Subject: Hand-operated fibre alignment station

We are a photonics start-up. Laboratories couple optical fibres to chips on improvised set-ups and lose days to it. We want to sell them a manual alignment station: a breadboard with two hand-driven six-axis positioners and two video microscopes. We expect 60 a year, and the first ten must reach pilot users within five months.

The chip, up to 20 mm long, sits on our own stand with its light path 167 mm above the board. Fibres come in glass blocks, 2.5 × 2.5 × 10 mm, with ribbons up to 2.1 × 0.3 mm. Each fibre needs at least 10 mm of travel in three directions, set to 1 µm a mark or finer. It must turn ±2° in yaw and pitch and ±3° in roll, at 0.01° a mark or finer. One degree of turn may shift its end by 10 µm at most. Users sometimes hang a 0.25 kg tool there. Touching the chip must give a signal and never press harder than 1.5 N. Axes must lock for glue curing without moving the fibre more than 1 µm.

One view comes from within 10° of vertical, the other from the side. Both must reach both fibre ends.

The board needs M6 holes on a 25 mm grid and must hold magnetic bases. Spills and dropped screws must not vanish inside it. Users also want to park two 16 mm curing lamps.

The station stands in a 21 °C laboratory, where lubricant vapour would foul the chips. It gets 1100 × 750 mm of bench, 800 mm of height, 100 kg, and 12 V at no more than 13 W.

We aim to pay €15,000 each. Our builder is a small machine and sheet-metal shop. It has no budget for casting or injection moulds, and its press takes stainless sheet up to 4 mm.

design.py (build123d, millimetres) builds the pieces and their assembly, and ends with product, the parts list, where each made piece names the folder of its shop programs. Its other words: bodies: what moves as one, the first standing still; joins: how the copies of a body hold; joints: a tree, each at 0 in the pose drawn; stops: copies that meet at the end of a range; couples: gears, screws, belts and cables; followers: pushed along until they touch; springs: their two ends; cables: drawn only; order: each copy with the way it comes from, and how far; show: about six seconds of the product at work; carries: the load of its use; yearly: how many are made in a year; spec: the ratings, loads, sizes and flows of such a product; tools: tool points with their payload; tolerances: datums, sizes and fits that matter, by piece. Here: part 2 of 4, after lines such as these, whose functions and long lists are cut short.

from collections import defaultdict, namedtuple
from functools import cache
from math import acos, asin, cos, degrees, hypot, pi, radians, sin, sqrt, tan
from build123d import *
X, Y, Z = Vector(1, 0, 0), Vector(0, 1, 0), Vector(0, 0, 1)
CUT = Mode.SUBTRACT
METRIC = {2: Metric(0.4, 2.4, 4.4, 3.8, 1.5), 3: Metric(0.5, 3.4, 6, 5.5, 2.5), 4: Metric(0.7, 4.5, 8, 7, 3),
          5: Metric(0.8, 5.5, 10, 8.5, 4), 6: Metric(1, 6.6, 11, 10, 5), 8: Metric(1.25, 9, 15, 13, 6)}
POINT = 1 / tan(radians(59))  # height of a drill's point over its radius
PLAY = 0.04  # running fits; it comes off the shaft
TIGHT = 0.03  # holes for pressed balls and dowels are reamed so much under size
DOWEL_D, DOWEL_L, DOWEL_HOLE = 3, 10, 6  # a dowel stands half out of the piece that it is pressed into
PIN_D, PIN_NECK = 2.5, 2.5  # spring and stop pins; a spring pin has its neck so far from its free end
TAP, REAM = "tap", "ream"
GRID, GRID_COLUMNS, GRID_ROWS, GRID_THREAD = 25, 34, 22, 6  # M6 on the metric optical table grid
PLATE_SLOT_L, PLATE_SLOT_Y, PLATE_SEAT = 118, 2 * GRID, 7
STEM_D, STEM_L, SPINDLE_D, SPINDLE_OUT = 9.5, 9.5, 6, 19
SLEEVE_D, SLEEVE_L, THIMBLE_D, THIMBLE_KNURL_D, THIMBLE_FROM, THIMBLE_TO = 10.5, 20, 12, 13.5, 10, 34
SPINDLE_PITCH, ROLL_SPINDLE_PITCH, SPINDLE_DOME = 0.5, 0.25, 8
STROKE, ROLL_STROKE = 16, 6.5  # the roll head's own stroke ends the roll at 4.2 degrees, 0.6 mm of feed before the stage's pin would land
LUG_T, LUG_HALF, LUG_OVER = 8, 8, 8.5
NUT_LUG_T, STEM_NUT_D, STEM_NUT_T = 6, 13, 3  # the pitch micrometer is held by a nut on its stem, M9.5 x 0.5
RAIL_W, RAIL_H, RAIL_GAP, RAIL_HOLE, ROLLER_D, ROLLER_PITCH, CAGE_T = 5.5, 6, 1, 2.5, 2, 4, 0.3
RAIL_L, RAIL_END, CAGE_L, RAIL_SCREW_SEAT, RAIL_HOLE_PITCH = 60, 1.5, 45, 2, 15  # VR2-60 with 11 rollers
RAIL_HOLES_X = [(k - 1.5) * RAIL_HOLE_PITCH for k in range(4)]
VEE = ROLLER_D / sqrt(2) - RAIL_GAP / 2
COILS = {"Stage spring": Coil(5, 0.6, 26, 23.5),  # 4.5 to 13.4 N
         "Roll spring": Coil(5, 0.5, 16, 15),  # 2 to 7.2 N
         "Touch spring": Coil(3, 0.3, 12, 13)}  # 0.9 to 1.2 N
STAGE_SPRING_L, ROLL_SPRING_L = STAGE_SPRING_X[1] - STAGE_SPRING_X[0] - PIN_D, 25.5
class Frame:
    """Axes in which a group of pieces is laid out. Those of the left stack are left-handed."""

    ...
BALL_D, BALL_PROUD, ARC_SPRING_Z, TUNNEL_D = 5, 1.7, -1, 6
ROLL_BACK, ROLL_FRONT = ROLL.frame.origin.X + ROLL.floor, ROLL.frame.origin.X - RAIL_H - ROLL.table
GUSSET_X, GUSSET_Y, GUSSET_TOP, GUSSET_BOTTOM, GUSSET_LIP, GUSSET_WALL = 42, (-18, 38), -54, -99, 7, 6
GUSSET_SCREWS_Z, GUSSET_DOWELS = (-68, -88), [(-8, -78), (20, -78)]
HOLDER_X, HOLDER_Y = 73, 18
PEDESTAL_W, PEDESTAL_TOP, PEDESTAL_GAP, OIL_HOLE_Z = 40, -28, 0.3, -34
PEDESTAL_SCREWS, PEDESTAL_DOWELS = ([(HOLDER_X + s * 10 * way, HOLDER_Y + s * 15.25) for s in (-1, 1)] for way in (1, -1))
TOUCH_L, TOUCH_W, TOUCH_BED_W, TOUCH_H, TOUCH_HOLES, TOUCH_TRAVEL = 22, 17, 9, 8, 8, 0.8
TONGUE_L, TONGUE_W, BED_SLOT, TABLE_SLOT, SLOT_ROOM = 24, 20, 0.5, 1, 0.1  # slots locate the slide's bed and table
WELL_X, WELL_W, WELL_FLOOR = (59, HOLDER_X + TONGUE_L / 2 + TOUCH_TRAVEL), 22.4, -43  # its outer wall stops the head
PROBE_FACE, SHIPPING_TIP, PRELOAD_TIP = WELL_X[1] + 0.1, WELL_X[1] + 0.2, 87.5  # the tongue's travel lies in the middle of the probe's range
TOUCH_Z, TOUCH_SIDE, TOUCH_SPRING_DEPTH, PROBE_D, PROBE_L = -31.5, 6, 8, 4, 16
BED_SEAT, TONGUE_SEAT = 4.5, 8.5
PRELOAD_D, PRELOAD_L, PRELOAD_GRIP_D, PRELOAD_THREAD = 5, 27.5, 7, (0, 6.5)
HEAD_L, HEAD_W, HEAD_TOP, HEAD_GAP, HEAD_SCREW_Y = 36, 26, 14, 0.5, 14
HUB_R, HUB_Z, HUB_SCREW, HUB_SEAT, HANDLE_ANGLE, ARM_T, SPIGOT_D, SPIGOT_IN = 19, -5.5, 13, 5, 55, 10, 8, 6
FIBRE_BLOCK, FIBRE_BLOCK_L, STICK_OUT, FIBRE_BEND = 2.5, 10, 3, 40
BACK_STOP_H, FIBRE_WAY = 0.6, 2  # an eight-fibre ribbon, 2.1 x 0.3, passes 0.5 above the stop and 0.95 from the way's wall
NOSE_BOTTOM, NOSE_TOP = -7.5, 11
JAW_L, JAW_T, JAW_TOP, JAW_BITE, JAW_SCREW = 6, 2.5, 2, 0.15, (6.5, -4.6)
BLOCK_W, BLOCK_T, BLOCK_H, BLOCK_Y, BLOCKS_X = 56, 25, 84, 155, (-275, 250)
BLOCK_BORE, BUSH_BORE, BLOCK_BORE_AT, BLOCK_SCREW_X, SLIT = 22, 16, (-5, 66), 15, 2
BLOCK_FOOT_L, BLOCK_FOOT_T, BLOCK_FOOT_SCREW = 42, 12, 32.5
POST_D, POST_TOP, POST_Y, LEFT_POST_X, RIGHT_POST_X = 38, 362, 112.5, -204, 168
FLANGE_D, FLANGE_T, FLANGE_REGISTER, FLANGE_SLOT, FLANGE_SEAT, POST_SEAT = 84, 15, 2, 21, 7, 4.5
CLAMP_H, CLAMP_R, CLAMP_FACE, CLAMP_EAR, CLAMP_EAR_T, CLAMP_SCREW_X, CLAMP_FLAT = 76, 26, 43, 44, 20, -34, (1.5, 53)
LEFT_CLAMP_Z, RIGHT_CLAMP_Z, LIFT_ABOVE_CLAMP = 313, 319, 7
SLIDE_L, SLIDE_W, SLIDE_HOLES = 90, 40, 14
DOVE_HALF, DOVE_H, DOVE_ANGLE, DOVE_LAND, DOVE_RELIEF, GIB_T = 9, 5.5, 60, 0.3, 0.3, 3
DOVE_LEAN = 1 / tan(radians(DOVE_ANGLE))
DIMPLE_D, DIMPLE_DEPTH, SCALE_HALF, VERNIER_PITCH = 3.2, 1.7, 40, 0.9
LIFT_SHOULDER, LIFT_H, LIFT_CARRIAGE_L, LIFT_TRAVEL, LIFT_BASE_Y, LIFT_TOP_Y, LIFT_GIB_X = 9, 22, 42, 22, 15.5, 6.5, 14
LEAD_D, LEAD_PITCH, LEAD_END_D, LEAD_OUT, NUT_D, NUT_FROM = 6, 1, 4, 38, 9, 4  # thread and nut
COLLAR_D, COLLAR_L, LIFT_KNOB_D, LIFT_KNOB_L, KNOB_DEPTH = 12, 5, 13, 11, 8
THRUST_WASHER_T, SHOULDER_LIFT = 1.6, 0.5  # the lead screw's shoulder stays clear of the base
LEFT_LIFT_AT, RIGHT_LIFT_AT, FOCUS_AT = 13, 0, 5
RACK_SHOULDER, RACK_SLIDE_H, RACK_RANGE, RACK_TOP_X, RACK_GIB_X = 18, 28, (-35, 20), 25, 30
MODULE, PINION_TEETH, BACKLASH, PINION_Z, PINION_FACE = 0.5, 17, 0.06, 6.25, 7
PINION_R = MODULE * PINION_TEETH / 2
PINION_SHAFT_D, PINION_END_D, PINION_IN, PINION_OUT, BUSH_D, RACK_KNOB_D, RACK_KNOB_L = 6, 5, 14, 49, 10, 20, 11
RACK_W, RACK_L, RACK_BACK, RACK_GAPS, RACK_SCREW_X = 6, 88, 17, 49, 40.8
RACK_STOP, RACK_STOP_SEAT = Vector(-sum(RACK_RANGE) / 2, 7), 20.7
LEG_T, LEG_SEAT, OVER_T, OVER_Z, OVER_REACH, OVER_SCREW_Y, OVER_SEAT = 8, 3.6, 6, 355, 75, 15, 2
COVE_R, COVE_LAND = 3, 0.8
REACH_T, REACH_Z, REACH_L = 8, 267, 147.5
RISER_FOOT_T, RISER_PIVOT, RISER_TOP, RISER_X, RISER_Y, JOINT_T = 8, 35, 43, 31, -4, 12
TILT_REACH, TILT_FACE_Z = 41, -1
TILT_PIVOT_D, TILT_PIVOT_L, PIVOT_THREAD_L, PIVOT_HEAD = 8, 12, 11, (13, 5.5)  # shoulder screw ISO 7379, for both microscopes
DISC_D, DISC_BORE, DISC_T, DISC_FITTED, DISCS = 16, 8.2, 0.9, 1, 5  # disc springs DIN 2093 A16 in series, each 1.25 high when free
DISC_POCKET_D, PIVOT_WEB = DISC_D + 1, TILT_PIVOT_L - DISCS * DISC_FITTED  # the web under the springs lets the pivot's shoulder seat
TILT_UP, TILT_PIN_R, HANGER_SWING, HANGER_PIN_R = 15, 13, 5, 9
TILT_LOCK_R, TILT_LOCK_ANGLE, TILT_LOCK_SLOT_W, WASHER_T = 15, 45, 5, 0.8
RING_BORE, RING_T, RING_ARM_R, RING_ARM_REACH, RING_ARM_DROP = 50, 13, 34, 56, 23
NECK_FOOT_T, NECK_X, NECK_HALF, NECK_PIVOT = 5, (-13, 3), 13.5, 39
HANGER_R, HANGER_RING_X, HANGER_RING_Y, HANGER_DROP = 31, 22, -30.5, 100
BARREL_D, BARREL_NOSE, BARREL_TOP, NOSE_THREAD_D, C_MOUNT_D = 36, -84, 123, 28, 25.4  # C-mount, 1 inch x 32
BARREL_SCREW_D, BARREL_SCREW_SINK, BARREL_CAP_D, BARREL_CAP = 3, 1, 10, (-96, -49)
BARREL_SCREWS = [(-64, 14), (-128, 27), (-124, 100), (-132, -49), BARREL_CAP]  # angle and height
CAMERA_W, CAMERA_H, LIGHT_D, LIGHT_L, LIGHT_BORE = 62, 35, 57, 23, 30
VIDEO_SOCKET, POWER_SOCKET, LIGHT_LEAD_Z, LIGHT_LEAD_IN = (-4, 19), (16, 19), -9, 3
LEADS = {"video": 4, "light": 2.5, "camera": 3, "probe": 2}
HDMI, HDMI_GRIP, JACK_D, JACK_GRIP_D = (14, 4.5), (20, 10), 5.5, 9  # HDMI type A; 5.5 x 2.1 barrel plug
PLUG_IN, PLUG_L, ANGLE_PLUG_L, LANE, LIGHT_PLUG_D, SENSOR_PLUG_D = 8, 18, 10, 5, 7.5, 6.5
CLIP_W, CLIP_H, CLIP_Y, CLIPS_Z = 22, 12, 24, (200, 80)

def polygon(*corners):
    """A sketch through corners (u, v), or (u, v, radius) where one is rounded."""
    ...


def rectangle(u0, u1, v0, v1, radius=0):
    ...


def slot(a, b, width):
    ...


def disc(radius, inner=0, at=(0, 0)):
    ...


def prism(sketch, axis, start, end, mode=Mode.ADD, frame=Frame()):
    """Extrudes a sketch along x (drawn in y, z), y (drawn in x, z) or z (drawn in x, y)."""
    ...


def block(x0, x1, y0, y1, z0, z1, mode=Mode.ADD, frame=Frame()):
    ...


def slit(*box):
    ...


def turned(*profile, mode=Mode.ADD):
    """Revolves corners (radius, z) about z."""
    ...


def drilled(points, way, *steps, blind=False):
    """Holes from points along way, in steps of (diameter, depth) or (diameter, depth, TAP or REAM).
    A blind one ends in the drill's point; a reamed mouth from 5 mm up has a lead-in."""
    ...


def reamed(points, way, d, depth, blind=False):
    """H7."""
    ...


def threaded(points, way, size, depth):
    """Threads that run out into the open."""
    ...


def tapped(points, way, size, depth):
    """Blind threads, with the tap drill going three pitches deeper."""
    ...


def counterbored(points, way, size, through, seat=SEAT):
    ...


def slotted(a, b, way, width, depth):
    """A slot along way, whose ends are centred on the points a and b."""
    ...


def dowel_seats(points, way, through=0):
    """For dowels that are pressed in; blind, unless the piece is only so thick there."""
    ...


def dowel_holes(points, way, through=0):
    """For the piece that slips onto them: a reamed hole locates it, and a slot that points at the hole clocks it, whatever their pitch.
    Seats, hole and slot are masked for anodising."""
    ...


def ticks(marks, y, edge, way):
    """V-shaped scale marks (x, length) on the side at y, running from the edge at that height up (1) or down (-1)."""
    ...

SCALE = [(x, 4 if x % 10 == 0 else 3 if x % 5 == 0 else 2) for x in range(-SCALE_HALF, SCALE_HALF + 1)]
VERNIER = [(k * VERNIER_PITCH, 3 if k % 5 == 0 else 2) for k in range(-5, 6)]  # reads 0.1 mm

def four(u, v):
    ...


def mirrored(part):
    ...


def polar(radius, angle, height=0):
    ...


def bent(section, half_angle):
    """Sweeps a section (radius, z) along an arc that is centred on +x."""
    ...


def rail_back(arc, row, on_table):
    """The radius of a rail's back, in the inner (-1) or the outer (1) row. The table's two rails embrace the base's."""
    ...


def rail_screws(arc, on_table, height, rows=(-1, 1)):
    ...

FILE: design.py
# ---------------------------------------------------------------- fibre holder

def make_gusset_r():
    wall, shelf = ROLL_FRONT - GUSSET_WALL, GUSSET_TOP - GUSSET_LIP
    (front_screw, rear_screw), (front_dowel, rear_dowel) = ([(*p, GUSSET_TOP) for p in points] for points in (PEDESTAL_SCREWS, PEDESTAL_DOWELS))
    with BuildPart() as part:
        prism(polygon((GUSSET_X, GUSSET_TOP), (GUSSET_X, shelf), (wall, GUSSET_BOTTOM), (ROLL_FRONT, GUSSET_BOTTOM), (ROLL_FRONT, GUSSET_TOP)),
              "y", *GUSSET_Y)
        prism(rectangle(GUSSET_X - 10, wall, GUSSET_Y[0] + 3, GUSSET_Y[1] - 9, 6.5), "z", GUSSET_BOTTOM, shelf, CUT)
        drilled([(ROLL_FRONT, 0, z) for z in GUSSET_SCREWS_Z], -X, (METRIC[4].clear, GUSSET_WALL))
        dowel_holes([(ROLL_FRONT, y, z) for y, z in GUSSET_DOWELS], -X, GUSSET_WALL + 0.5)
        threaded([front_screw], -Z, 3, GUSSET_LIP)
        tapped([rear_screw], -Z, 3, 7)
        dowel_seats([front_dowel], -Z, GUSSET_LIP)
        dowel_seats([rear_dowel], -Z)
    return part.part


def make_gusset_l():
    return mirrored(make_gusset_r())


def make_pedestal_r():
    """Stop screw and shipping screw face each other on one line along the travel, so the tongue is clamped between them and the slide's
    balls carry none of it. The screw in front only shuts the hole through which the slide is oiled."""
    inner, front, bed = HOLDER_X - HEAD_L / 2, HOLDER_Y - PEDESTAL_W / 2, (TOUCH_BED_W + SLOT_ROOM) / 2
    with BuildPart() as part:
        prism(rectangle(inner, ROLL_FRONT - PEDESTAL_GAP, front, front + PEDESTAL_W, 1), "z", GUSSET_TOP, PEDESTAL_TOP)
        prism(rectangle(*WELL_X, HOLDER_Y - WELL_W / 2, HOLDER_Y + WELL_W / 2, 2.1), "z", WELL_FLOOR + BED_SLOT, PEDESTAL_TOP, CUT)
        prism(rectangle(*WELL_X, HOLDER_Y - bed, HOLDER_Y + bed, 2.1), "z", WELL_FLOOR, PEDESTAL_TOP, CUT)
        counterbored([(x, y, PEDESTAL_TOP) for x, y in PEDESTAL_SCREWS], -Z, 3, PEDESTAL_TOP - GUSSET_TOP)
        dowel_holes([(x, y, GUSSET_TOP) for x, y in PEDESTAL_DOWELS], Z)
        counterbored([(HOLDER_X + s * TOUCH_HOLES, HOLDER_Y, GUSSET_TOP) for s in (-1, 1)], Z, 3, WELL_FLOOR - GUSSET_TOP, BED_SEAT)
        threaded([(inner, HOLDER_Y, TOUCH_Z)], X, 3, WELL_X[0] - inner)
        threaded([(HOLDER_X, front, OIL_HOLE_Z)], Y, 3, (PEDESTAL_W - WELL_W) / 2)
        for side, size in ((-1, PRELOAD_D), (0, 3), (1, PROBE_D)):
            threaded([(ROLL_FRONT, HOLDER_Y + side * TOUCH_SIDE, TOUCH_Z)], -X, size, ROLL_FRONT - WELL_X[1] + 1.5)
    return part.part


def make_pedestal_l():
    return mirrored(make_pedestal_r())


def make_head_r():
    front, under, tongue = HOLDER_Y - HEAD_W / 2, WELL_FLOOR + TOUCH_H, (HOLDER_X - TONGUE_L / 2, HOLDER_X + TONGUE_L / 2)
    with BuildPart() as part:
        prism(rectangle(HOLDER_X - HEAD_L / 2, HOLDER_X + HEAD_L / 2, front, front + HEAD_W, 1), "z", PEDESTAL_TOP + HEAD_GAP, HEAD_TOP)
        prism(rectangle(*tongue, HOLDER_Y - TONGUE_W / 2, HOLDER_Y + TONGUE_W / 2, 1.2), "z", under - TABLE_SLOT, HEAD_TOP)
        block(*tongue, HOLDER_Y - (TOUCH_W + SLOT_ROOM) / 2, HOLDER_Y + (TOUCH_W + SLOT_ROOM) / 2, under - TABLE_SLOT, under, CUT)
        counterbored([(HOLDER_X + s * TOUCH_HOLES, HOLDER_Y, HEAD_TOP) for s in (-1, 1)], -Z, 3, HEAD_TOP - under, TONGUE_SEAT)
        reamed([(HOLDER_X, front, HUB_Z)], Y, SPIGOT_D + PLAY, HEAD_W)
        drilled([(HOLDER_X, HEAD_SCREW_Y, HEAD_TOP)], -Z, (METRIC[3].clear, 8), (3, HEAD_TOP - HUB_Z, TAP))
        tapped([(HOLDER_X - HUB_SCREW, front, HUB_Z)], Y, 3, 6)
        drilled([(tongue[1], HOLDER_Y - TOUCH_SIDE, TOUCH_Z)], -X, (COILS["Touch spring"].outer + 0.4, TOUCH_SPRING_DEPTH))
    return part.part


def make_head_l():
    return mirrored(make_head_r())


HUB = Vector(HOLDER_X, 0, HUB_Z)
HANDLE = Vector(cos(radians(HANDLE_ANGLE)), 0, sin(radians(HANDLE_ANGLE)))


def make_arm_r():
    """The fibre block drops into the seat from above, onto a ledge, a wall and a back stop that are all cut in the arm. The stop meets only
    the glass under the fibres; above it the way is wider than the block, and the ribbon and its glue bead rise out of it freely.
    The handle tips the arm by the play of the hub screw, 1 mm each way at the nose, to centre the core on the roll axis."""
    half, ledge, over = FIBRE_BLOCK / 2, FIBRE_BLOCK_L - 2.5, NOSE_TOP + 3
    wall_end, sill = FIBRE_BLOCK_L - 1.5, BACK_STOP_H - half
    with BuildPart() as part:
        with BuildSketch(Plane.XZ.offset(-ARM_T / 2)) as sketch:
            add(polygon((STICK_OUT, NOSE_BOTTOM), (23, NOSE_BOTTOM, 6), (HOLDER_X - 8, -19), (HOLDER_X - 8, 2), (45, 4, 20), (24, NOSE_TOP, 15),
                        (9, NOSE_TOP, 6), (STICK_OUT, 3.5, 6)))
            with Locations((HOLDER_X, HUB_Z)):
                Circle(HUB_R)
            fillet([v for v in sketch.vertices() if HOLDER_X - HUB_R < v.X < HOLDER_X - 8], 3.5)
        extrude(amount=ARM_T)
        prism(polygon((0, -half), (ledge, -half), (ledge, -2 * half, 1.2), (FIBRE_BLOCK_L, -2 * half, 1.2), (FIBRE_BLOCK_L, over), (0, over)),
              "y", -ARM_T / 2, half, CUT)
        prism(polygon((wall_end, sill, 1.2), (24, sill, FIBRE_BEND), (50, over), (wall_end, over)), "y", -ARM_T / 2, FIBRE_WAY, CUT)
        threaded([(JAW_SCREW[0], -ARM_T / 2, JAW_SCREW[1])], Y, 3, ARM_T)
        reamed([HUB + Y * (ARM_T / 2)], -Y, SPIGOT_D - TIGHT, SPIGOT_IN + 0.5, blind=True)
        counterbored([HUB + Vector(-HUB_SCREW, -ARM_T / 2)], Y, 3, ARM_T, HUB_SEAT)
        reamed([HUB + HANDLE * HUB_R], -HANDLE, PIN_D, 8, blind=True)
    return part.part


def make_arm_l():
    return mirrored(make_arm_r())


def make_fibre_jaw():
    """A soft jaw that stays on its thumb screw. With a block in the seat it rocks on its lower edge, and its tongue presses the glass,
    not the fibre, against the wall: 12 N for 0.02 N m. Its sloping top leads the block in."""
    back, toe, under = -ARM_T / 2, JAW_BITE - FIBRE_BLOCK / 2, 0.3 - FIBRE_BLOCK / 2
    with BuildPart() as part:
        prism(polygon((back - JAW_T, NOSE_BOTTOM), (back, NOSE_BOTTOM), (back, under), (toe, under), (toe, JAW_TOP - 1), (toe - 1, JAW_TOP),
                      (back - JAW_T, JAW_TOP)), "x", -JAW_L / 2, JAW_L / 2)
        drilled([(0, back - JAW_T, JAW_SCREW[1])], Y, (METRIC[3].clear, JAW_T))
    return part.part


def make_preload_screw():
    """Sets the force of the touch spring, which stands on its tip."""
    r, relief, grip = PRELOAD_GRIP_D / 2, PRELOAD_THREAD[1] - 0.5, PRELOAD_THREAD[1] + 1
    crest, neck = PRELOAD_D / 2, PRELOAD_D / 2 - 0.6
    with BuildPart() as part:
        turned((0, 0), (crest - 0.5, 0), (crest, 0.5), (crest, relief), (neck, relief), (neck, grip), (r, grip), (r, PRELOAD_L - 0.5),
               (r - 0.5, PRELOAD_L), (0, PRELOAD_L))
    return part.part


def make_upright_block():
    """A split clamp for a bronze bush. The slit"""
    half, (bore_x, bore_z) = BLOCK_W / 2, BLOCK_BORE_AT
    with BuildPart() as part:
        prism(polygon((-half, 0), (half, 0), (half, BLOCK_H, 1), (-half, BLOCK_H, 1)), "y", 0, BLOCK_T)
        block(-half, half, 0, BLOCK_FOOT_L, 0, BLOCK_FOOT_T)
        reamed([(bore_x, BLOCK_T, bore_z)], -Y, BLOCK_BORE, BLOCK_T)
        slit(bore_x, half, 0, BLOCK_T, bore_z - SLIT / 2, bore_z + SLIT / 2)
        drilled([(BLOCK_SCREW_X, BLOCK_T / 2, BLOCK_H)], -Z, (METRIC[4].clear, BLOCK_H - bore_z))
        tapped([(BLOCK_SCREW_X, BLOCK_T / 2, bore_z)], -Z, 4, 9)
        counterbored([(s * GRID / 2, BLOCK_FOOT_SCREW, BLOCK_FOOT_T) for s in (-1, 1)], -Z, 6, BLOCK_FOOT_T, PLATE_SEAT)
    return part.part


# ---------------------------------------------------------------- posts

POST_FOOT = FLANGE_T - FLANGE_REGISTER
POST_L = POST_TOP - POST_FOOT


def make_post():
    r = POST_D / 2 - PLAY / 2
    with BuildPart() as part:
        turned((0, 0), (r - 0.5, 0), (r, 0.5), (r, POST_L - 1), (r - 1, POST_L), (0, POST_L))
        tapped([(0, 0, 0)], Z, 8, 18)
    return part.part


def make_flange():
    r = FLANGE_D / 2
    with BuildPart() as part:
        turned((0, 0), (r, 0), (r, FLANGE_T - 1), (r - 1, FLANGE_T), (0, FLANGE_T))
        reamed([(0, 0, FLANGE_T)], -Z, POST_D, FLANGE_REGISTER)
        counterbored([(0, 0, 0)], Z, 8, POST_FOOT, POST_SEAT)
        for y in (-GRID - 0.5, GRID + 0.5):
            ends = (-FLANGE_SLOT, y), (FLANGE_SLOT, y)
            prism(slot(*ends, METRIC[6].clear + 1), "z", 0, FLANGE_T, CUT)
            prism(slot(*ends, METRIC[6].counterbore + 0.5), "z", FLANGE_SEAT, FLANGE_T, CUT)
    return part.part


def make_post_clamp():
    half, ear, (flat_depth, flat_h) = SLIDE_W / 2, CLAMP_EAR_T / 2, CLAMP_FLAT
    with BuildPart() as part:
        with BuildSketch(Plane.XY.offset(-CLAMP_H / 2)) as sketch:
            Circle(CLAMP_R)
            add(rectangle(0, CLAMP_FACE, -half, half))
            add(rectangle(-CLAMP_EAR, 0, -ear, ear, 2))
            fillet([v for v in sketch.vertices() if abs(hypot(v.X, v.Y) - CLAMP_R) < 0.01 and abs(v.Y) > 1], 8.5)
        extrude(amount=CLAMP_H)
        reamed([(0, 0, CLAMP_H / 2)], -Z, POST_D, CLAMP_H)
        slit(-CLAMP_EAR, 0, -SLIT / 2, SLIT / 2, -CLAMP_H / 2, CLAMP_H / 2)
        block(-half, half, -CLAMP_R, flat_depth - CLAMP_R, -flat_h / 2, flat_h / 2, CUT)
        drilled([(CLAMP_SCREW_X, -half, 0)], Y, (METRIC[8].counterbore, half - ear), (METRIC[8].clear, half), (8, SLIDE_W, TAP))
        tapped([(CLAMP_FACE, y, LIFT_ABOVE_CLAMP + z) for y, z in four(LIFT_BASE_Y, SLIDE_HOLES)], -X, 3, 7)
    return part.part


# ---------------------------------------------------------------- dovetail slides

def flank(depth):
    """Half the width of the dovetail at this distance from its root."""
    return DOVE_HALF + depth * DOVE_LEAN


def dovetail(root, way):
    """The male section (y, z), which stands on the height root and points up (1) or down (-1)."""
    land = DOVE_H - DOVE_LAND
    side = [(flank(0), root), (flank(land), root + way * land), (flank(land), root + way * DOVE_H)]
    return polygon(*side, *[(-y, z) for y, z in reversed(side)])


def dovetail_way(root, way):
    """The female section, wider at +y by the gib and the room to set it."""
    deep = DOVE_H + DOVE_RELIEF
    side = [(flank(DOVE_LAND), root), (flank(DOVE_LAND), root + way * DOVE_LAND), (flank(deep), root + way * deep)]
    return polygon(*[(y + GIB_T + 0.15, z) for y, z in side], *[(-y - PLAY, z) for y, z in reversed(side)])


GIB_SCREW_DEPTH = 3
GIB_DIMPLE = flank(GIB_SCREW_DEPTH) + GIB_T - DIMPLE_DEPTH
GIB_SECTION = [(flank(z) + y, z) for y, z in ((0.02, DOVE_LAND), (GIB_T, DOVE_LAND), (GIB_T, DOVE_H + 0.2), (0.02, DOVE_H + 0.2))]


def gib(length, screw_x):
    """The screws' tips sit in its dimples and keep it from wandering."""
    with BuildPart() as part:
        prism(polygon(*GIB_SECTION), "x", -length / 2, length / 2)
        depth = SLIDE_W / 2 - GIB_DIMPLE - DIMPLE_D / 2 * POINT
        drilled([(x, SLIDE_W / 2, GIB_SCREW_DEPTH) for x in (-screw_x, 0, screw_x)], -Y, (DIMPLE_D, depth), blind=True)
    return part.part


def make_lift_gib():
    return gib(LIFT_CARRIAGE_L - 2, LIFT_GIB_X)


def make_rack_gib():
    return gib(SLIDE_L - 2, RACK_GIB_X)


LIFT_TROUGH = LIFT_TRAVEL + NUT_D / 2


def make_lift_base():
    half, side = SLIDE_L / 2, SLIDE_W / 2
    with BuildPart() as part:
        block(-half, half, -side, side, 0, LIFT_SHOULDER)
        prism(dovetail(LIFT_SHOULDER, 1), "x", -half, half)
        prism(rectangle(-LIFT_TROUGH, LIFT_TROUGH, -5.5, 5.5, 2.2), "z", NUT_FROM - 0.5, LIFT_H, CUT)  # its ends stop the nut
        reamed([(half, 0, LIFT_SHOULDER)], -X, LEAD_D, half)
        drilled([(-half, 0, LIFT_SHOULDER)], X, (LEAD_END_D + 0.2, half))
        counterbored([(x, y, LIFT_SHOULDER) for x, y in four(SLIDE_HOLES, LIFT_BASE_Y)], -Z, 3, LIFT_SHOULDER)
        ticks(SCALE, -side, LIFT_SHOULDER, -1)
    return part.part


def make_lift_carriage():
    half, side, under = LIFT_CARRIAGE_L / 2, SLIDE_W / 2, LIFT_SHOULDER + PLAY / 2
    with BuildPart() as part:
        block(-half, half, -side, side, under, LIFT_H)
        prism(dovetail_way(LIFT_SHOULDER, 1), "x", -half, half, CUT)
        reamed([(0, 0, LIFT_H)], -Z, NUT_D, LIFT_H - under)
        threaded([(x, y, LIFT_H) for x, y in four(SLIDE_HOLES, LIFT_TOP_Y)], -Z, 4, LIFT_H - under)
        threaded([(x, side, LIFT_SHOULDER + GIB_SCREW_DEPTH) for x in (-LIFT_GIB_X, 0, LIFT_GIB_X)], -Y, 3, side)
        ticks(VERNIER, -side, under, 1)
    return part.part


def make_lead_nut():
    """Bonded into the carriage with the lead screw in it, so that it sets in line."""
    r = (NUT_D - PLAY) / 2
    with BuildPart() as part:
        turned((0, NUT_FROM), (r - 0.5, NUT_FROM), (r, NUT_FROM + 0.5), (r, LIFT_H - 0.2), (0, LIFT_H - 0.2))
        threaded([(-r, 0, LIFT_SHOULDER)], X, LEAD_D, 2 * r)
    return part.part


LEAD_FROM, LEAD_TO = -SLIDE_L / 2 - 6.5, SLIDE_L / 2 + LEAD_OUT
LEAD_THREAD, LEAD_END_THREAD = (SHOULDER_LIFT - LIFT_TROUGH, LIFT_TROUGH + 2), (LEAD_FROM, LEAD_FROM + 9)


def make_lead_screw():
    """z = 0 is the middle of the base. It hangs on its collar and a nylon washer; a lock nut on the lower end holds it down."""
    r, end, neck = (LEAD_D - PLAY) / 2, LEAD_END_D / 2, LEAD_THREAD[0]
    with BuildPart() as part:
        turned((0, LEAD_FROM), (end - 0.5, LEAD_FROM), (end, LEAD_FROM + 0.5), (end, neck), (r - 0.6, neck),
               (r, neck + 0.6), (r, LEAD_TO - 0.4), (r - 0.4, LEAD_TO), (0, LEAD_TO))
    return part.part


def knob(d, length, depth):
    """Knurled, bored from z = 0, with a set screw."""
    r = d / 2
    with BuildPart() as part:
        turned((0, 0), (r - 0.5, 0), (r, 0.5), (r, length - 0.5), (r - 0.5, length), (0, length))
        reamed([(0, 0, 0)], Z, LEAD_D, depth, blind=depth < length)
        threaded([(r, 0, depth / 2)], -X, 3, r)
    return part.part


def make_collar():
    return knob(COLLAR_D, COLLAR_L, COLLAR_L)


def make_lift_knob():
    return knob(LIFT_KNOB_D, LIFT_KNOB_L, KNOB_DEPTH)


def make_rack_knob():
    return knob(RACK_KNOB_D, RACK_KNOB_L, KNOB_DEPTH)


RACK_PITCH_Z = PINION_Z + PINION_R
RACK_FLOOR = RACK_SHOULDER - DOVE_H - DOVE_RELIEF


def make_rack_body():
    half, side = SLIDE_L / 2, SLIDE_W / 2
    with BuildPart() as part:
        block(-half, half, -side, side, 0, RACK_SHOULDER - PLAY / 2)
        prism(dovetail_way(RACK_SHOULDER, -1), "x", -half, half, CUT)
        block(-half, half, -RACK_W / 2 - 1, RACK_W / 2 + 1, RACK_PITCH_Z - 2 * MODULE, RACK_SHOULDER, CUT)
        ends = [(RACK_STOP.X + end - 0.5 * way, RACK_STOP.Y) for end, way in zip(RACK_RANGE, (-1, 1))]
        prism(slot(*ends, 4), "z", RACK_FLOOR - 2, RACK_SHOULDER, CUT)  # its ends meet the stop screw
        drilled([(0, -side, PINION_Z)], Y, (BUSH_D, side + PINION_FACE / 2 + 0.1, REAM), (PINION_END_D, SLIDE_W, REAM))
        counterbored([(s * SLIDE_HOLES, 0, RACK_FLOOR) for s in (-1, 1)], -Z, 4, RACK_FLOOR)
        threaded([(x, side, RACK_SHOULDER - GIB_SCREW_DEPTH) for x in (-RACK_GIB_X, 0, RACK_GIB_X)], -Y, 3, side)
        ticks(SCALE, -side, RACK_SHOULDER, -1)
    return part.part


def make_rack_table():
    half, side = SLIDE_L / 2, SLIDE_W / 2
    with BuildPart() as part:
        block(-half, half, -side, side, RACK_SHOULDER, RACK_SLIDE_H)
        prism(dovetail(RACK_SHOULDER, -1), "x", -half, half)
        block(-half, half, -RACK_W / 2 - 0.05, RACK_W / 2 + 0.05, RACK_FLOOR, RACK_BACK, CUT)
        threaded([(x, y, RACK_SLIDE_H) for x, y in four(RACK_TOP_X, SLIDE_HOLES)], -Z, 4, RACK_SLIDE_H - RACK_SHOULDER)
        counterbored([(s * RACK_SCREW_X, 0, RACK_SLIDE_H) for s in (-1, 1)], -Z, 3, RACK_SLIDE_H - RACK_BACK)
        drilled([RACK_STOP + Z * RACK_SLIDE_H], -Z, (METRIC[3].counterbore, RACK_SLIDE_H - RACK_STOP_SEAT), (3, RACK_SLIDE_H - RACK_FLOOR, TAP))
        ticks(VERNIER, -side, RACK_SHOULDER, 1)
    return part.part


def make_rack():
    """Its teeth point to -z from the pitch line at z = 0; a gap lies in the middle."""
    lean, half_gap = tan(radians(20)), pi * MODULE / 4 + BACKLASH / 2
    flanks = [(-half_gap - MODULE * lean, -MODULE), (-half_gap + 1.25 * MODULE * lean, 1.25 * MODULE)]
    gap = flanks + [(-x, z) for x, z in reversed(flanks)]
    teeth = [(x + (k - RACK_GAPS // 2) * pi * MODULE, z) for k in range(RACK_GAPS) for x, z in gap]
    back = RACK_BACK - RACK_PITCH_Z
    with BuildPart() as part:
        prism(polygon((-RACK_L / 2, -MODULE), *teeth, (RACK_L / 2, -MODULE), (RACK_L / 2, back), (-RACK_L / 2, back)), "y", -RACK_W / 2, RACK_W / 2)
        threaded([(s * RACK_SCREW_X, 0, back) for s in (-1, 1)], -Z, 3, back + MODULE)
    return part.part


def pinion_gaps():
    """Between involute teeth of 20 degrees, the first of which is on +x."""
    base, root, tip = PINION_R * cos(radians(20)), PINION_R - 1.25 * MODULE, PINION_R + 1.1 * MODULE

    def half_angle(r):
        pressure = acos(base / max(r, base))
        return (pi * MODULE / 2 - BACKLASH) / (2 * PINION_R) + tan(radians(20)) - radians(20) - tan(pressure) + pressure

    def point(k, r, side):
        angle = 2 * pi * k / PINION_TEETH + side * half_angle(r)
        return r * cos(angle), r * sin(angle)

    with BuildSketch() as gap:
        with BuildLine():
            for k, side in ((0, 1), (1, -1)):
                Line(point(k, root, side), point(k, base, side))
                ThreePointArc(*[point(k, r, side) for r in (base, (base + tip) / 2, tip)])
            for r in (root, tip):
                RadiusArc(point(0, r, 1), point(1, r, -1), -r)
        make_face()
    with BuildSketch() as sketch, PolarLocations(0, PINION_TEETH):
        add(gap.sketch)
    return sketch.sketch


def make_pinion():
    shaft, end, face, tip = (PINION_SHAFT_D - PLAY) / 2, (PINION_END_D - PLAY) / 2, PINION_FACE / 2, PINION_R + MODULE
    with BuildPart() as part:
        turned((0, -PINION_IN), (end - 0.4, -PINION_IN), (end, 0.4 - PINION_IN), (end, -face), (tip, -face), (tip, face), (shaft, face),
               (shaft, PINION_OUT - 0.4), (shaft - 0.4, PINION_OUT), (0, PINION_OUT))
        prism(pinion_gaps(), "z", -face, face, CUT)
    return part.part


def make_pinion_bush():
    """Bonded with retaining compound, as the wall round it is too thin for a press fit."""
    r, length = (BUSH_D - PLAY) / 2, (SLIDE_W - PINION_FACE) / 2 - 0.1
    with BuildPart() as part:
        turned((0, 0), (r - 0.4, 0), (r, 0.4), (r, length), (0, length))
        reamed([(0, 0, 0)], Z, PINION_SHAFT_D, length)
    return part.part


# ---------------------------------------------------------------- microscope brackets

OVER_LEG_TOP = OVER_Z - LEFT_CLAMP_Z - LIFT_ABOVE_CLAMP - LEFT_LIFT_AT
REACH_DROP = RIGHT_CLAMP_Z + LIFT_ABOVE_CLAMP + RIGHT_LIFT_AT - REACH_Z
REACH_SLIDE_X = REACH_L - SLIDE_L / 2

def make_over_leg():
    """Like the other brackets, it lies against a lift carriage whose face is x = 0. A cove blends it into the plate on its top."""
    side, bottom, lip, under = SLIDE_W / 2, -LIFT_CARRIAGE_L / 2, LEG_T + COVE_R + 0.5, OVER_LEG_TOP - COVE_LAND
    with BuildPart() as part:
        prism(polygon((0, bottom), (LEG_T, bottom), (LEG_T, under, COVE_R), (lip, under), (lip, OVER_LEG_TOP), (0, OVER_LEG_TOP)), "y", -side, side)
        counterbored([(LEG_T, y, z) for y, z in four(LIFT_TOP_Y, SLIDE_HOLES)], -X, 4, LEG_T, LEG_SEAT)
        tapped([(LEG_T / 2, s * OVER_SCREW_Y, OVER_LEG_TOP) for s in (-1, 1)], -Z, 4, 10)
    return part.part


def make_over_plate():
    side = SLIDE_W / 2
    with BuildPart() as part:
        block(-1, OVER_REACH + SLIDE_L / 2, -side, side, 0, OVER_T)
        counterbored([(LEG_T / 2, s * OVER_SCREW_Y, OVER_T) for s in (-1, 1)], -Z, 4, OVER_T, OVER_SEAT)
        threaded([(OVER_REACH + s * SLIDE_HOLES, 0, 0) for s in (-1, 1)], Z, 4, OVER_T)
    return part.part


def make_reach_bracket():
    side, top, under = SLIDE_W / 2, LIFT_CARRIAGE_L / 2, -REACH_DROP
    with BuildPart() as part:
        prism(polygon((0, under), (REACH_L, under), (REACH_L, under + REACH_T), (REACH_L - SLIDE_L - 4, under + REACH_T, 12),
                      (LEG_T, under + 18, 8.5), (LEG_T, top), (0, top)), "y", -side, side)
        counterbored([(LEG_T, y, z) for y, z in four(LIFT_TOP_Y, SLIDE_HOLES)], -X, 4, LEG_T, LEG_SEAT)
        threaded([(REACH_SLIDE_X + s * SLIDE_HOLES, 0, under) for s in (-1, 1)], Z, 4, REACH_T)
    return part.part


def stop_hole(radius, swing):
    """The diameter in which a pin at this radius has this swing."""
    return round(PIN_D + 2 * radius * sin(radians(swing / 2)) + 0.05, 1)


def tilt_lock(tilt=0):
    """Where the lock screw stands from the pivot, at this tilt."""
    return (Z * -TILT_LOCK_R).rotate(Axis.Y, TILT_LOCK_ANGLE + tilt)


def make_riser():
    """A screw from behind, through the slot, clamps the tilt arm to it once the angle is set."""
    side, pivot = SLIDE_W / 2, Vector(0, RISER_Y, RISER_PIVOT)
    with BuildPart() as part:
        block(-side, RISER_X, -side, side, 0, RISER_FOOT_T)
        block(-side, RISER_X, RISER_Y, RISER_Y + JOINT_T, 0, RISER_TOP)
        counterbored([(0, s * SLIDE_HOLES, RISER_FOOT_T) for s in (-1, 1)], -Z, 4, RISER_FOOT_T)
        threaded([pivot], Y, 6, JOINT_T)
        reamed([pivot - X * TILT_PIN_R], Y, PIN_D, JOINT_T)
        slotted(pivot + tilt_lock(), pivot + tilt_lock(TILT_UP), Y, TILT_LOCK_SLOT_W, JOINT_T + 0.3)
    return part.part


def make_tilt_arm():
    """Its origin is the pivot. It rests on the riser's pin when the microscope is upright."""
    side, face = SLIDE_W / 2, -TILT_REACH
    low, high = TILT_FACE_Z - side, TILT_FACE_Z + side
    with BuildPart() as part:
        prism(polygon((face, low), (7, low), (16, low + 9), (16, 6), (9, 13), (face + LEG_T, 13, 4.5), (face + LEG_T, high), (face, high)),
              "y", -JOINT_T / 2, JOINT_T / 2)
        block(face, face + LEG_T, -side, side, low, high)
        prism(disc(DISC_POCKET_D / 2), "y", -JOINT_T / 2, JOINT_T / 2 - PIVOT_WEB, CUT)
        reamed([(0, JOINT_T / 2, 0)], -Y, TILT_PIVOT_D, JOINT_T)
        tapped([tilt_lock() + Y * (JOINT_T / 2)], -Y, 4, 8.2)
        middle = Vector(-TILT_PIN_R, JOINT_T / 2, 0).rotate(Axis.Y, -TILT_UP / 2)
        drilled([middle], -Y, (stop_hole(TILT_PIN_R, TILT_UP), 5), blind=True)
        threaded([(face, y, TILT_FACE_Z + z) for y, z in four(LIFT_BASE_Y, SLIDE_HOLES)], X, 3, LEG_T)
    return part.part


def make_ring_arm():
    side, top = SLIDE_W / 2, RING_T - RING_ARM_DROP
    with BuildPart() as part:
        with BuildSketch(Plane.XY.offset(-RING_ARM_DROP)) as sketch:
            add(rectangle(0, RING_ARM_REACH, -side, side))
            with Locations((RING_ARM_REACH, 0)):
                Circle(RING_ARM_R)
            fillet([v for v in sketch.vertices() if 1 < v.X < RING_ARM_REACH and abs(v.Y) > 1], 8.5)
        extrude(amount=RING_T)
        block(0, LEG_T, -side, side, top, LIFT_CARRIAGE_L / 2)
        reamed([(RING_ARM_REACH, 0, top)], -Z, RING_BORE, RING_T)
        counterbored([(LEG_T, s * LIFT_TOP_Y, SLIDE_HOLES) for s in (-1, 1)], -X, 4, LEG_T, LEG_SEAT)
        for way in (X, -Y):
            threaded([Vector(RING_ARM_REACH, 0, top - RING_T / 2) + way * RING_ARM_R], -way, 4, RING_ARM_R)
    return part.part


def make_neck():
    """Hangs under the rear microscope's slide. The pivot's head and springs are sunk in its outer face."""
    side, (outer, inner) = SLIDE_W / 2, NECK_X
    with BuildPart() as part:
        block(-side, side, -RACK_TOP_X - 6, RACK_TOP_X + 6, -NECK_FOOT_T, 0)
        half = [(NECK_HALF + 5, 0), (NECK_HALF + 5, -NECK_FOOT_T), (NECK_HALF, -NECK_FOOT_T, 4.5), (NECK_HALF, -NECK_PIVOT - NECK_HALF, 5)]
        prism(polygon(*half, *[(-y, *rest) for y, *rest in reversed(half)]), "x", outer, inner)
        drilled([(x, y, 0) for x, y in four(SLIDE_HOLES, RACK_TOP_X)], -Z, (METRIC[4].clear, NECK_FOOT_T))
        prism(disc(DISC_POCKET_D / 2, at=(0, -NECK_PIVOT)), "x", outer, inner - PIVOT_WEB, CUT)
        reamed([(inner, 0, -NECK_PIVOT)], -X, TILT_PIVOT_D, inner - outer)
        drilled([(inner, 0, -NECK_PIVOT - HANGER_PIN_R)], -X, (stop_hole(HANGER_PIN_R, 2 * HANGER_SWING), 4), blind=True)
    return part.part


def make_hanger():
    """Its origin is the pivot, on the face that lies against the neck."""
    x, z, r = HANGER_RING_X - NECK_X[1], -HANGER_DROP, HANGER_R
    with BuildPart() as part:
        prism(polygon((0, 13), (0, z + 46, 10), (x - r, z + 28, 8.5), (x - r, z), (x + r, z), (x + r, z + 20, 14), (JOINT_T, z + 42, 10), (JOINT_T, 13)),
              "y", HANGER_RING_Y, HANGER_RING_Y + RING_T)
        prism(disc(r, at=(x, z)), "y", HANGER_RING_Y, HANGER_RING_Y + RING_T)
        block(0, JOINT_T, HANGER_RING_Y, NECK_HALF, -16, 13)
        reamed([(x, HANGER_RING_Y + RING_T, z)], -Y, RING_BORE, RING_T)
        threaded([(0, 0, 0)], X, 6, JOINT_T)
        reamed([(0, 0, -HANGER_PIN_R)], X, PIN_D, 8, blind=True)
        for way in (X, -Z):
            threaded([Vector(x, HANGER_RING_Y + RING_T / 2, z) + way * r], -way, 4, r)
    return part.part


# ---------------------------------------------------------------- bought parts

def socket(across, top, depth):
    with BuildSketch(Plane.XY.offset(top), mode=Mode.PRIVATE) as sketch:
        RegularPolygon(across / 2, 6, major_radius=False)
    extrude(sketch.sketch, -depth, mode=CUT)


@cache
def make_cap_screw(size, length):
    r, head, tip = size / 2, METRIC[size].head / 2, min(0.12 * size, 0.6)
    with BuildPart() as part:
        turned((0, -length), (r - tip, -length), (r, tip - length), (r, 0), (head, 0), (head, 0.9 * size), (0.9 * head, size), (0, size))
        socket(METRIC[size].socket, size, 0.55 * size)
    return part.part


SET_TIP = 0.12


@cache
def make_set_screw(size, length):
    r, tip = size / 2, SET_TIP * size
    with BuildPart() as part:
        turned((0, -length), (r - tip, -length), (r, tip - length), (r, 0), (0, 0))
        socket(size / 2, 0, min(2.3, length / 2))
    return part.part


def flutes(radius, start, end, count):
    with BuildSketch(Plane.XY.offset(start), mode=Mode.PRIVATE) as sketch:
        with PolarLocations(radius, count):
            Rectangle(0.45, 0.45, rotation=45)
    extrude(sketch.sketch, end - start, mode=CUT)


@cache
def make_thumb_screw(length, head_d):
    r = head_d / 2
    with BuildPart() as part:
        turned((0, -length), (1.14, -length), (1.5, 0.36 - length), (1.5, 0), (r - 0.4, 0), (r, 0.4), (r, 4.6), (r - 0.4, 5), (0, 5))
        flutes(r, 0, 5, 2 * head_d)
    return part.part


@cache
def make_shoulder_screw(d, length, thread, thread_l, head_d, head_h):
    """z = 0 is under its head."""
    r, end = (d - PLAY) / 2, -length - thread_l
    with BuildPart() as part:
        turned((0, end), (thread / 2 - 0.3, end), (thread / 2, end + 0.3), (thread / 2, -length), (r, -length), (r, 0), (head_d / 2, 0),
               (head_d / 2, head_h), (0, head_h))
        socket(d / 2, head_h, 0.7 * head_h)
    return part.part


@cache
def make_pin(d, length):
    r, lead = d / 2, min(d / 10, 0.6)
    with BuildPart() as part:
        turned((0, 0), (r - lead, 0), (r, lead), (r, length - lead), (r - lead, length), (0, length))
    return part.part


def make_spring_pin(length):
    """z = 0 is its free end; a spring's hook lies in the neck."""
    r, neck = PIN_D / 2, 0.6
    with BuildPart() as part:
        turned((0, 0), (r - 0.2, 0), (r, 0.2), (r, PIN_NECK - 0.5), (neck, PIN_NECK - 0.4), (neck, PIN_NECK + 0.4), (r, PIN_NECK + 0.5),
               (r, length - 0.25), (r - 0.25, length), (0, length))
    return part.part


def make_disc_spring():
    """Five in series are pressed by 1.25 mm to 970 N once the pivot is home on its shoulder; at the limits of shoulder (+0.25), web and springs
    it is 700 to 1250 N. At a friction of 0.15 the least holds the top microscope (1.1 N m) with 2.2 N m, and the rear one (0.2 N m) with 1.6."""
    with BuildPart() as part:
        turned((DISC_D / 2, 0), (DISC_D / 2, DISC_T), (DISC_BORE / 2, DISC_FITTED), (DISC_BORE / 2, DISC_FITTED - DISC_T))
    return part.part


def make_washer(d, bore, thickness):
    with BuildPart() as part:
        prism(disc(d / 2, bore / 2), "z", 0, thickness)
    return part.part


def make_block_bush():
    r, bore = BLOCK_BORE / 2 - PLAY / 4, BUSH_BORE / 2
    with BuildPart() as part:
        turned((bore, 0), (r - 0.5, 0), (r, 0.5), (r, BLOCK_T - 0.5), (r - 0.5, BLOCK_T), (bore, BLOCK_T))
    return part.part


def make_stem_nut():
    with BuildPart() as part:
        prism(disc(STEM_NUT_D / 2, STEM_D / 2), "z", 0, STEM_NUT_T)
        with GridLocations(STEM_NUT_D, 0, 2, 1):  # for a pin spanner
            Box(2, 1.5, 2 * STEM_NUT_T, mode=CUT)
    return part.part


def make_lock_nut():
    with BuildPart() as part:
        with BuildSketch():
            RegularPolygon(3.5, 6, major_radius=False)
        extrude(amount=3.2)
        turned((0, 3.2), (3.3, 3.2), (2.8, 5), (0, 5))
        drilled([(0, 0, 0)], Z, (4, 5))
    return part.part


def make_thin_nut(size, across, height):
    corner = across / sqrt(3)
    lead = (corner - across / 2) * tan(radians(30))
    with BuildPart() as part:
        with BuildSketch():
            RegularPolygon(across / 2, 6, major_radius=False)
        extrude(amount=height)
        turned((size / 2, 0), (across / 2 - 0.05, 0), (corner + 0.1, lead + 0.1), (corner + 0.1, height - lead - 0.1), (across / 2 - 0.05, height),
               (size / 2, height), mode=Mode.INTERSECT)
    return part.part


def make_ball():
    with BuildPart() as part:
        Sphere(BALL_D / 2)
    return part.part


def spring(name, length):
    outer, wire, *_ = COILS[name]
    with BuildPart() as part:
        prism(disc(outer / 2, outer / 2 - wire), "z", 0, length)
    return part.part


TOUCH_SPRING_L = PRELOAD_TIP - HOLDER_X - TONGUE_L / 2 + TOUCH_SPRING_DEPTH


def make_stage_spring():
    return spring("Stage spring", STAGE_SPRING_L)


def make_roll_spring():
    return spring("Roll spring", ROLL_SPRING_L)


def make_touch_spring():
    return spring("Touch spring", TOUCH_SPRING_L)


@cache
def make_sleeve(stroke=STROKE):
    r = SLEEVE_D / 2
    with BuildPart() as part:
        turned((SPINDLE_D / 2, STEM_L), (STEM_D / 2 - 0.4, STEM_L), (STEM_D / 2 - 0.01, STEM_L - 0.4), (STEM_D / 2 - 0.01, 0), (r, 0),
               (r, -SLEEVE_L), (SPINDLE_D / 2, -SLEEVE_L))
        with Locations(*[(0, r, stroke / 2 - THIMBLE_FROM - k) for k in range(int(stroke) + 1)]):
            Box(3, 0.6, 0.2, mode=CUT)
    return part.part


@cache
def make_thimble(stroke=STROKE, domed=False):
    """At the end of its stroke its floor lands on the sleeve. A domed spindle touches the lever's hub in a point, so that the load adds
    next to nothing to the torque."""
    r, inner, knurl, floor = THIMBLE_D / 2, SLEEVE_D / 2 + 0.05, THIMBLE_KNURL_D / 2, -SLEEVE_L - stroke / 2
    with BuildPart() as part:
        turned((0, SPINDLE_OUT), (SPINDLE_D / 2 - 0.2, SPINDLE_OUT), (SPINDLE_D / 2, SPINDLE_OUT - 0.2), (SPINDLE_D / 2, floor), (inner, floor),
               (inner, -THIMBLE_FROM), (r - 0.3, -THIMBLE_FROM), (r, -THIMBLE_FROM - 3), (r, -21), (knurl, -21.5), (knurl, -31),
               (4, -THIMBLE_TO), (0, -THIMBLE_TO))
        if domed:
            with BuildSketch(Plane.XZ):
                add(rectangle(0, SPINDLE_D, SPINDLE_OUT - 1, SPINDLE_OUT + 1))
                add(disc(SPINDLE_DOME, at=(0, SPINDLE_OUT - SPINDLE_DOME)), mode=CUT)
            revolve(axis=Axis.Z, mode=CUT)
        flutes(knurl, -32, -21, 20)
        with PolarLocations(r, 10), Locations((0, 0, -THIMBLE_FROM - 1.5)):
            Box(0.9, 0.2, 3, mode=CUT)
    return part.part


def vee(face, way):
    """Corners (across, height) of a rail's V groove, in a face that looks toward +1 or -1."""
    return [(face, RAIL_H / 2 - VEE), (face - way * VEE, RAIL_H / 2), (face, RAIL_H / 2 + VEE)]


def make_rail():
    """Its back is y = 0. The screw heads on its ends keep the cage in."""
    with BuildPart() as part:
        prism(polygon((0, 0), (RAIL_W, 0), *vee(RAIL_W, 1), (RAIL_W, RAIL_H), (0, RAIL_H)), "x", -RAIL_L / 2, RAIL_L / 2)
        for end in (-1, 1):
            prism(disc(2.25, at=(3.4, RAIL_H / 2)), "x", end * RAIL_L / 2, end * (RAIL_L / 2 + RAIL_END))
        drilled([(x, RAIL_HOLE, 0) for x in RAIL_HOLES_X], Z, (3, RAIL_H))
    return part.part


def rollers(places):
    """Crossed rollers, each at a place whose x runs along the rails."""
    with Locations(*[place * Rot(45 * (-1) ** k, 0, 0) for k, place in enumerate(places)]):
        Cylinder(ROLLER_D / 2 - 0.01, ROLLER_D - 0.1)


def make_cage():
    count = CAGE_L // ROLLER_PITCH
    with BuildPart() as part:
        block(-CAGE_L / 2, CAGE_L / 2, -CAGE_T / 2, CAGE_T / 2, 0.6, RAIL_H - 0.6)
        rollers([Pos((k - (count - 1) / 2) * ROLLER_PITCH, 0, RAIL_H / 2) for k in range(count)])
    return part.part


def make_arc_rail(arc, row, on_table):
    """One of the four rails of a curved guide."""
    back, way = rail_back(arc, row, on_table), -row if on_table else row
    face = back + way * RAIL_W
    with BuildPart() as part:
        bent(polygon((back, 0), (face, 0), *vee(face, way), (face, RAIL_H), (back, RAIL_H)), arc.span)
        for end in (-1, 1):
            out = polar(1, end * arc.span)
            prism(disc(2.25, at=(back + way * 3.4, RAIL_H / 2)), "y", 0, end * RAIL_END, frame=Frame((0, 0, 0), out, Z.cross(out)))
        drilled(rail_screws(arc, on_table, 0, [row]), Z, (3, RAIL_H))
    return part.part


def make_arc_cage(arc, row):
    r, half = arc.radius + row * arc.row, arc.span - arc.swing - 0.1
    count = int((2 * r * radians(half) - ROLLER_D) / ROLLER_PITCH) + 1
    with BuildPart() as part:
        bent(rectangle(r - CAGE_T / 2, r + CAGE_T / 2, 0.6, RAIL_H - 0.6), half)
        rollers([Rot(0, 0, degrees((k - (count - 1) / 2) * ROLLER_PITCH / r)) * Pos(r, 0, RAIL_H / 2) * Rot(0, 0, 90) for k in range(count)])
    return part.part


def touch_slide_bed_section(play):
    half = TOUCH_BED_W / 2
    side = [(half, 0), (half, 1.7), (half + 0.9, 2.6), (half, 3.5), (half, 4)]
    return polygon(*[(y + play, z + play * (z == 4)) for y, z in side], *[(-y - play, z + play * (z == 4)) for y, z in reversed(side)])


def make_touch_bed():
    with BuildPart() as part:
        prism(touch_slide_bed_section(0), "x", -TOUCH_L / 2, TOUCH_L / 2)
        drilled([(s * TOUCH_HOLES, 0, 0) for s in (-1, 1)], Z, (3, 4))
    return part.part


def make_touch_table():
    with BuildPart() as part:
        block(-TOUCH_L / 2, TOUCH_L / 2, -TOUCH_W / 2, TOUCH_W / 2, 1, TOUCH_H)
        prism(touch_slide_bed_section(0.02), "x", -TOUCH_L / 2, TOUCH_L / 2, CUT)
        drilled([(s * TOUCH_HOLES, 0, 4) for s in (-1, 1)], Z, (3, 4))
    return part.part


def make_probe():
    """z = 0 is its sensing face."""
    with BuildPart() as part:
        turned((0, 0), (1.6, 0), (PROBE_D / 2, 0.4), (PROBE_D / 2, 10), (1.6, 10.4), (1.6, PROBE_L), (0, PROBE_L))
    return part.part


def make_barrel():
    r, collar, nose, c = BARREL_D / 2, RING_BORE / 2 - PLAY / 2, NOSE_THREAD_D / 2, C_MOUNT_D / 2
    with BuildPart() as part:
        turned((12.5, BARREL_NOSE), (nose, BARREL_NOSE), (nose, -80), (15, -80), (15, -76), (r, -74), (r, -42), (r - 0.6, -42), (r - 0.6, -41),
               (r, -41), (r, -RING_T), (collar - 0.5, -RING_T), (collar, 0.5 - RING_T), (collar, 0), (26.5, 0), (26.5, 7), (25.5, 8), (r, 8), (r, 67),
               (16.5, 68), (16.5, 72), (19.2, 75), (19.2, 90), (r - 0.5, 90), (r - 0.5, 91), (r + 0.3, 91), (r + 0.3, 114), (16, 118), (16, BARREL_TOP),
               (c, BARREL_TOP), (c, BARREL_TOP + 4), (10, BARREL_TOP + 4), (10, BARREL_NOSE + 5), (12.5, BARREL_NOSE + 5))
        flutes(r, -72, -58, 48)  # zoom ring
        flutes(19.2, 74, 90, 36)  # focus ring
        for angle, z in BARREL_SCREWS:
            d = BARREL_CAP_D if (angle, z) == BARREL_CAP else BARREL_SCREW_D + 0.2
            drilled([polar(r + 1, angle, z)], polar(-1, angle), (d, BARREL_SCREW_SINK + 1))
    return part.part


def make_barrel_screw():
    r, top = BARREL_SCREW_D / 2, BARREL_SCREW_SINK - 0.1
    with BuildPart() as part:
        turned((0, 0), (r, 0), (r, top - 0.2), (r - 0.2, top), (0, top))
        socket(1.3, top, 0.5)
    return part.part


def make_objective():
    with BuildPart() as part:
        turned((0, BARREL_NOSE + 1), (12.5, BARREL_NOSE + 1), (12.5, BARREL_NOSE + 5), (0, BARREL_NOSE + 5))
    return part.part


def make_ring_light():
    """z = 0 is the barrel's nose."""
    r, bore = LIGHT_D / 2, LIGHT_BORE / 2
    with BuildPart() as part:
        turned((NOSE_THREAD_D / 2, 4), (17, 4), (21, 0), (21, -2), (r - 1, -2), (r, -3), (r, -16), (r - 0.5, -16.5), (r, -17), (r, -LIGHT_L),
               (r - 1, -LIGHT_L), (r - 1, 3 - LIGHT_L), (bore, 3 - LIGHT_L), (bore, -2), (NOSE_THREAD_D / 2, -2))
        drilled([(0, r, LIGHT_LEAD_Z)], -Y, (LEADS["light"] + 0.5, LIGHT_LEAD_IN))  # its lead is fixed
    return part.part


def make_diffuser():
    with BuildPart() as part:
        prism(disc(LIGHT_D / 2 - 1, LIGHT_BORE / 2), "z", -LIGHT_L, 3 - LIGHT_L)
    return part.part


def hdmi_section():
    """Its cut corners key it."""
    w, h = HDMI[0] / 2, HDMI[1] / 2
    return polygon((-w, h), (-w, 1.2 - h), (1.7 - w, -h), (w - 1.7, -h), (w, 1.2 - h), (w, h))


def make_hdmi_plug(length):
    """Plugs stand on the socket's face, z = 0. An angle plug's lead leaves its side."""
    w, h = HDMI_GRIP[0] / 2, HDMI_GRIP[1] / 2
    with BuildPart() as part:
        prism(rectangle(-w, w, -h, h, 3), "z", 0, length)
        prism(hdmi_section(), "z", -PLUG_IN, 0)
    return part.part


def make_round_plug(length, d=JACK_D, keyed=False):
    r = JACK_GRIP_D / 2
    with BuildPart() as part:
        turned((0, -PLUG_IN), (d / 2, -PLUG_IN), (d / 2, 0), (r, 0), (r, length - 1), (r - 1, length), (0, length))
        if keyed:
            block(-0.6, 0.6, d / 2 - 1, d / 2, -PLUG_IN, 0, CUT)
    return part.part


def make_cable_clip():
    """Its origin is on the post's axis. The leads snap in through its mouth and lie side by side."""
    width = LEADS["video"] + 0.2
    with BuildPart() as part:
        prism(rectangle(-CLIP_W / 2, CLIP_W / 2, POST_D / 2 - 4, CLIP_Y + 4, 2), "z", -CLIP_H / 2, CLIP_H / 2)
        for sketch in (disc(POST_D / 2), slot((-LANE - 0.5, CLIP_Y), (LANE + 0.5, CLIP_Y), width), rectangle(-1, 1, CLIP_Y, CLIP_Y + 4)):
            prism(sketch, "z", -CLIP_H / 2, CLIP_H / 2, CUT)
    return part.part


def make_camera():
    """z = 0 is its C-mount face; the sockets are on its +y side."""
    half = CAMERA_W / 2
    with BuildPart() as part:
        prism(rectangle(-half, half, -half, half, 7), "z", 4, CAMERA_H)
        chamfer(part.edges().group_by(Axis.Z)[-1] + part.edges().group_by(Axis.Z)[0], 1.5)
        turned((0, 0), (18, 0), (26, 4), (0, 4))
        drilled([(0, 0, 0)], Z, (C_MOUNT_D, 5), (20, 17.5))
        drilled([(3, -half, 27)], Y, (2, 0.6))  # pilot lamp
        x, z = VIDEO_SOCKET
        prism(Pos(x, z) * hdmi_section(), "y", half - PLUG_IN, half, CUT)
        drilled([(POWER_SOCKET[0], half, POWER_SOCKET[1])], -Y, (JACK_D, PLUG_IN))
    return part.part


# ---------------------------------------------------------------- where each copy goes, and in which order

places, bodies = defaultdict(list), {"frame": []}
joins, joints, followers, couples, springs, stops, cables, tools = [], [], [], [], [], [], [], []


def xyz(v):
    return [round(c, 4) + 0 for c in v]


def put(piece, place, body):
    places[piece].append(place)
    copy = f"{piece}-{len(places[piece])}"
    bodies.setdefault(body, []).append(copy)
    return copy


def handed(piece, f, body):
    """The right or the left piece, whichever the frame calls for."""
    return put(piece + (" R" if f.hand > 0 else " L"), f.place(x=X * f.hand), body)


def step(copies, f, way, travel):
    return {"put": copies if isinstance(copies, list) else [copies], "from": xyz(f.way(way)), "travel": travel}


def group(name, steps, f, way, travel):
    return [{"group": name, "steps": steps}, step("@" + name, f, way, travel)]


def fit(piece, f, points, way, body, travel=30):
    """Round parts at these points, their z along way, the side that they come from."""
    return step([put(piece, f.place(p, way), body) for p in points], f, way, travel)


def pin(piece, f, foot, way, body, host, come=None):
    """A pin that runs from foot along way, pressed into its host."""
    copy = put(piece, f.place(foot, way), body)
    joins.append([copy, host, "press"])
    return copy, step(copy, f, come or way, 30)


def joint(name, kind, on, moves, f, at, axis, travel=None, **words):
    joints.append({"name": name, "type": kind, "on": on, "moves": moves, "at": xyz(f.at(at)), "axis": xyz(f.way(axis)),
                   **({"range": [round(t, 3) for t in travel]} if travel else {}), **words})


def spring_between(piece, f, start, end, start_body, end_body):
    start, end = Vector(start), Vector(end)
    copy = put(piece, f.place(start, (end - start).normalized()), start_body)
    springs.append({"copy": copy, "from": [start_body, xyz(f.at(start))], "to": [end_body, xyz(f.at(end))]})
    return copy


def dowels(f, points, way, body, host):
    """Pressed into their host; they stand out along way."""
    copies = [put("Dowel 3x10", f.place(Vector(p) - way * (DOWEL_L / 2), way), body) for p in points]
    joins.extend([copy, host, "press"] for copy in copies)
    return step(copies, f, way, 15)


def micrometer(name, f, seat, push, body, feed, kind="Micrometer", pitch=SPINDLE_PITCH, scale=Z):
    """A micrometer head in its lug; feed is how far its spindle goes back and forth, and scale the side from which it is read."""
    place = f.place(seat, push, scale.cross(push) * f.hand)
    sleeve, thimble = put(kind + " sleeve", place, body), put(kind + " thimble", place, name)
    joint(name, "screw", body, name, f, seat, push, [mm / pitch * 360 for mm in feed], pitch=pitch)
    return thimble, step([sleeve, thimble], f, -push, 40)


def stem_screw(f, seat, push, way, body, along=LUG_T / 2, length=3):
    return fit(f"Set screw M3x{length}", f, [Vector(seat) + push * along + way * (STEM_D / 2 - 0.01 + length)], way, body, 8)
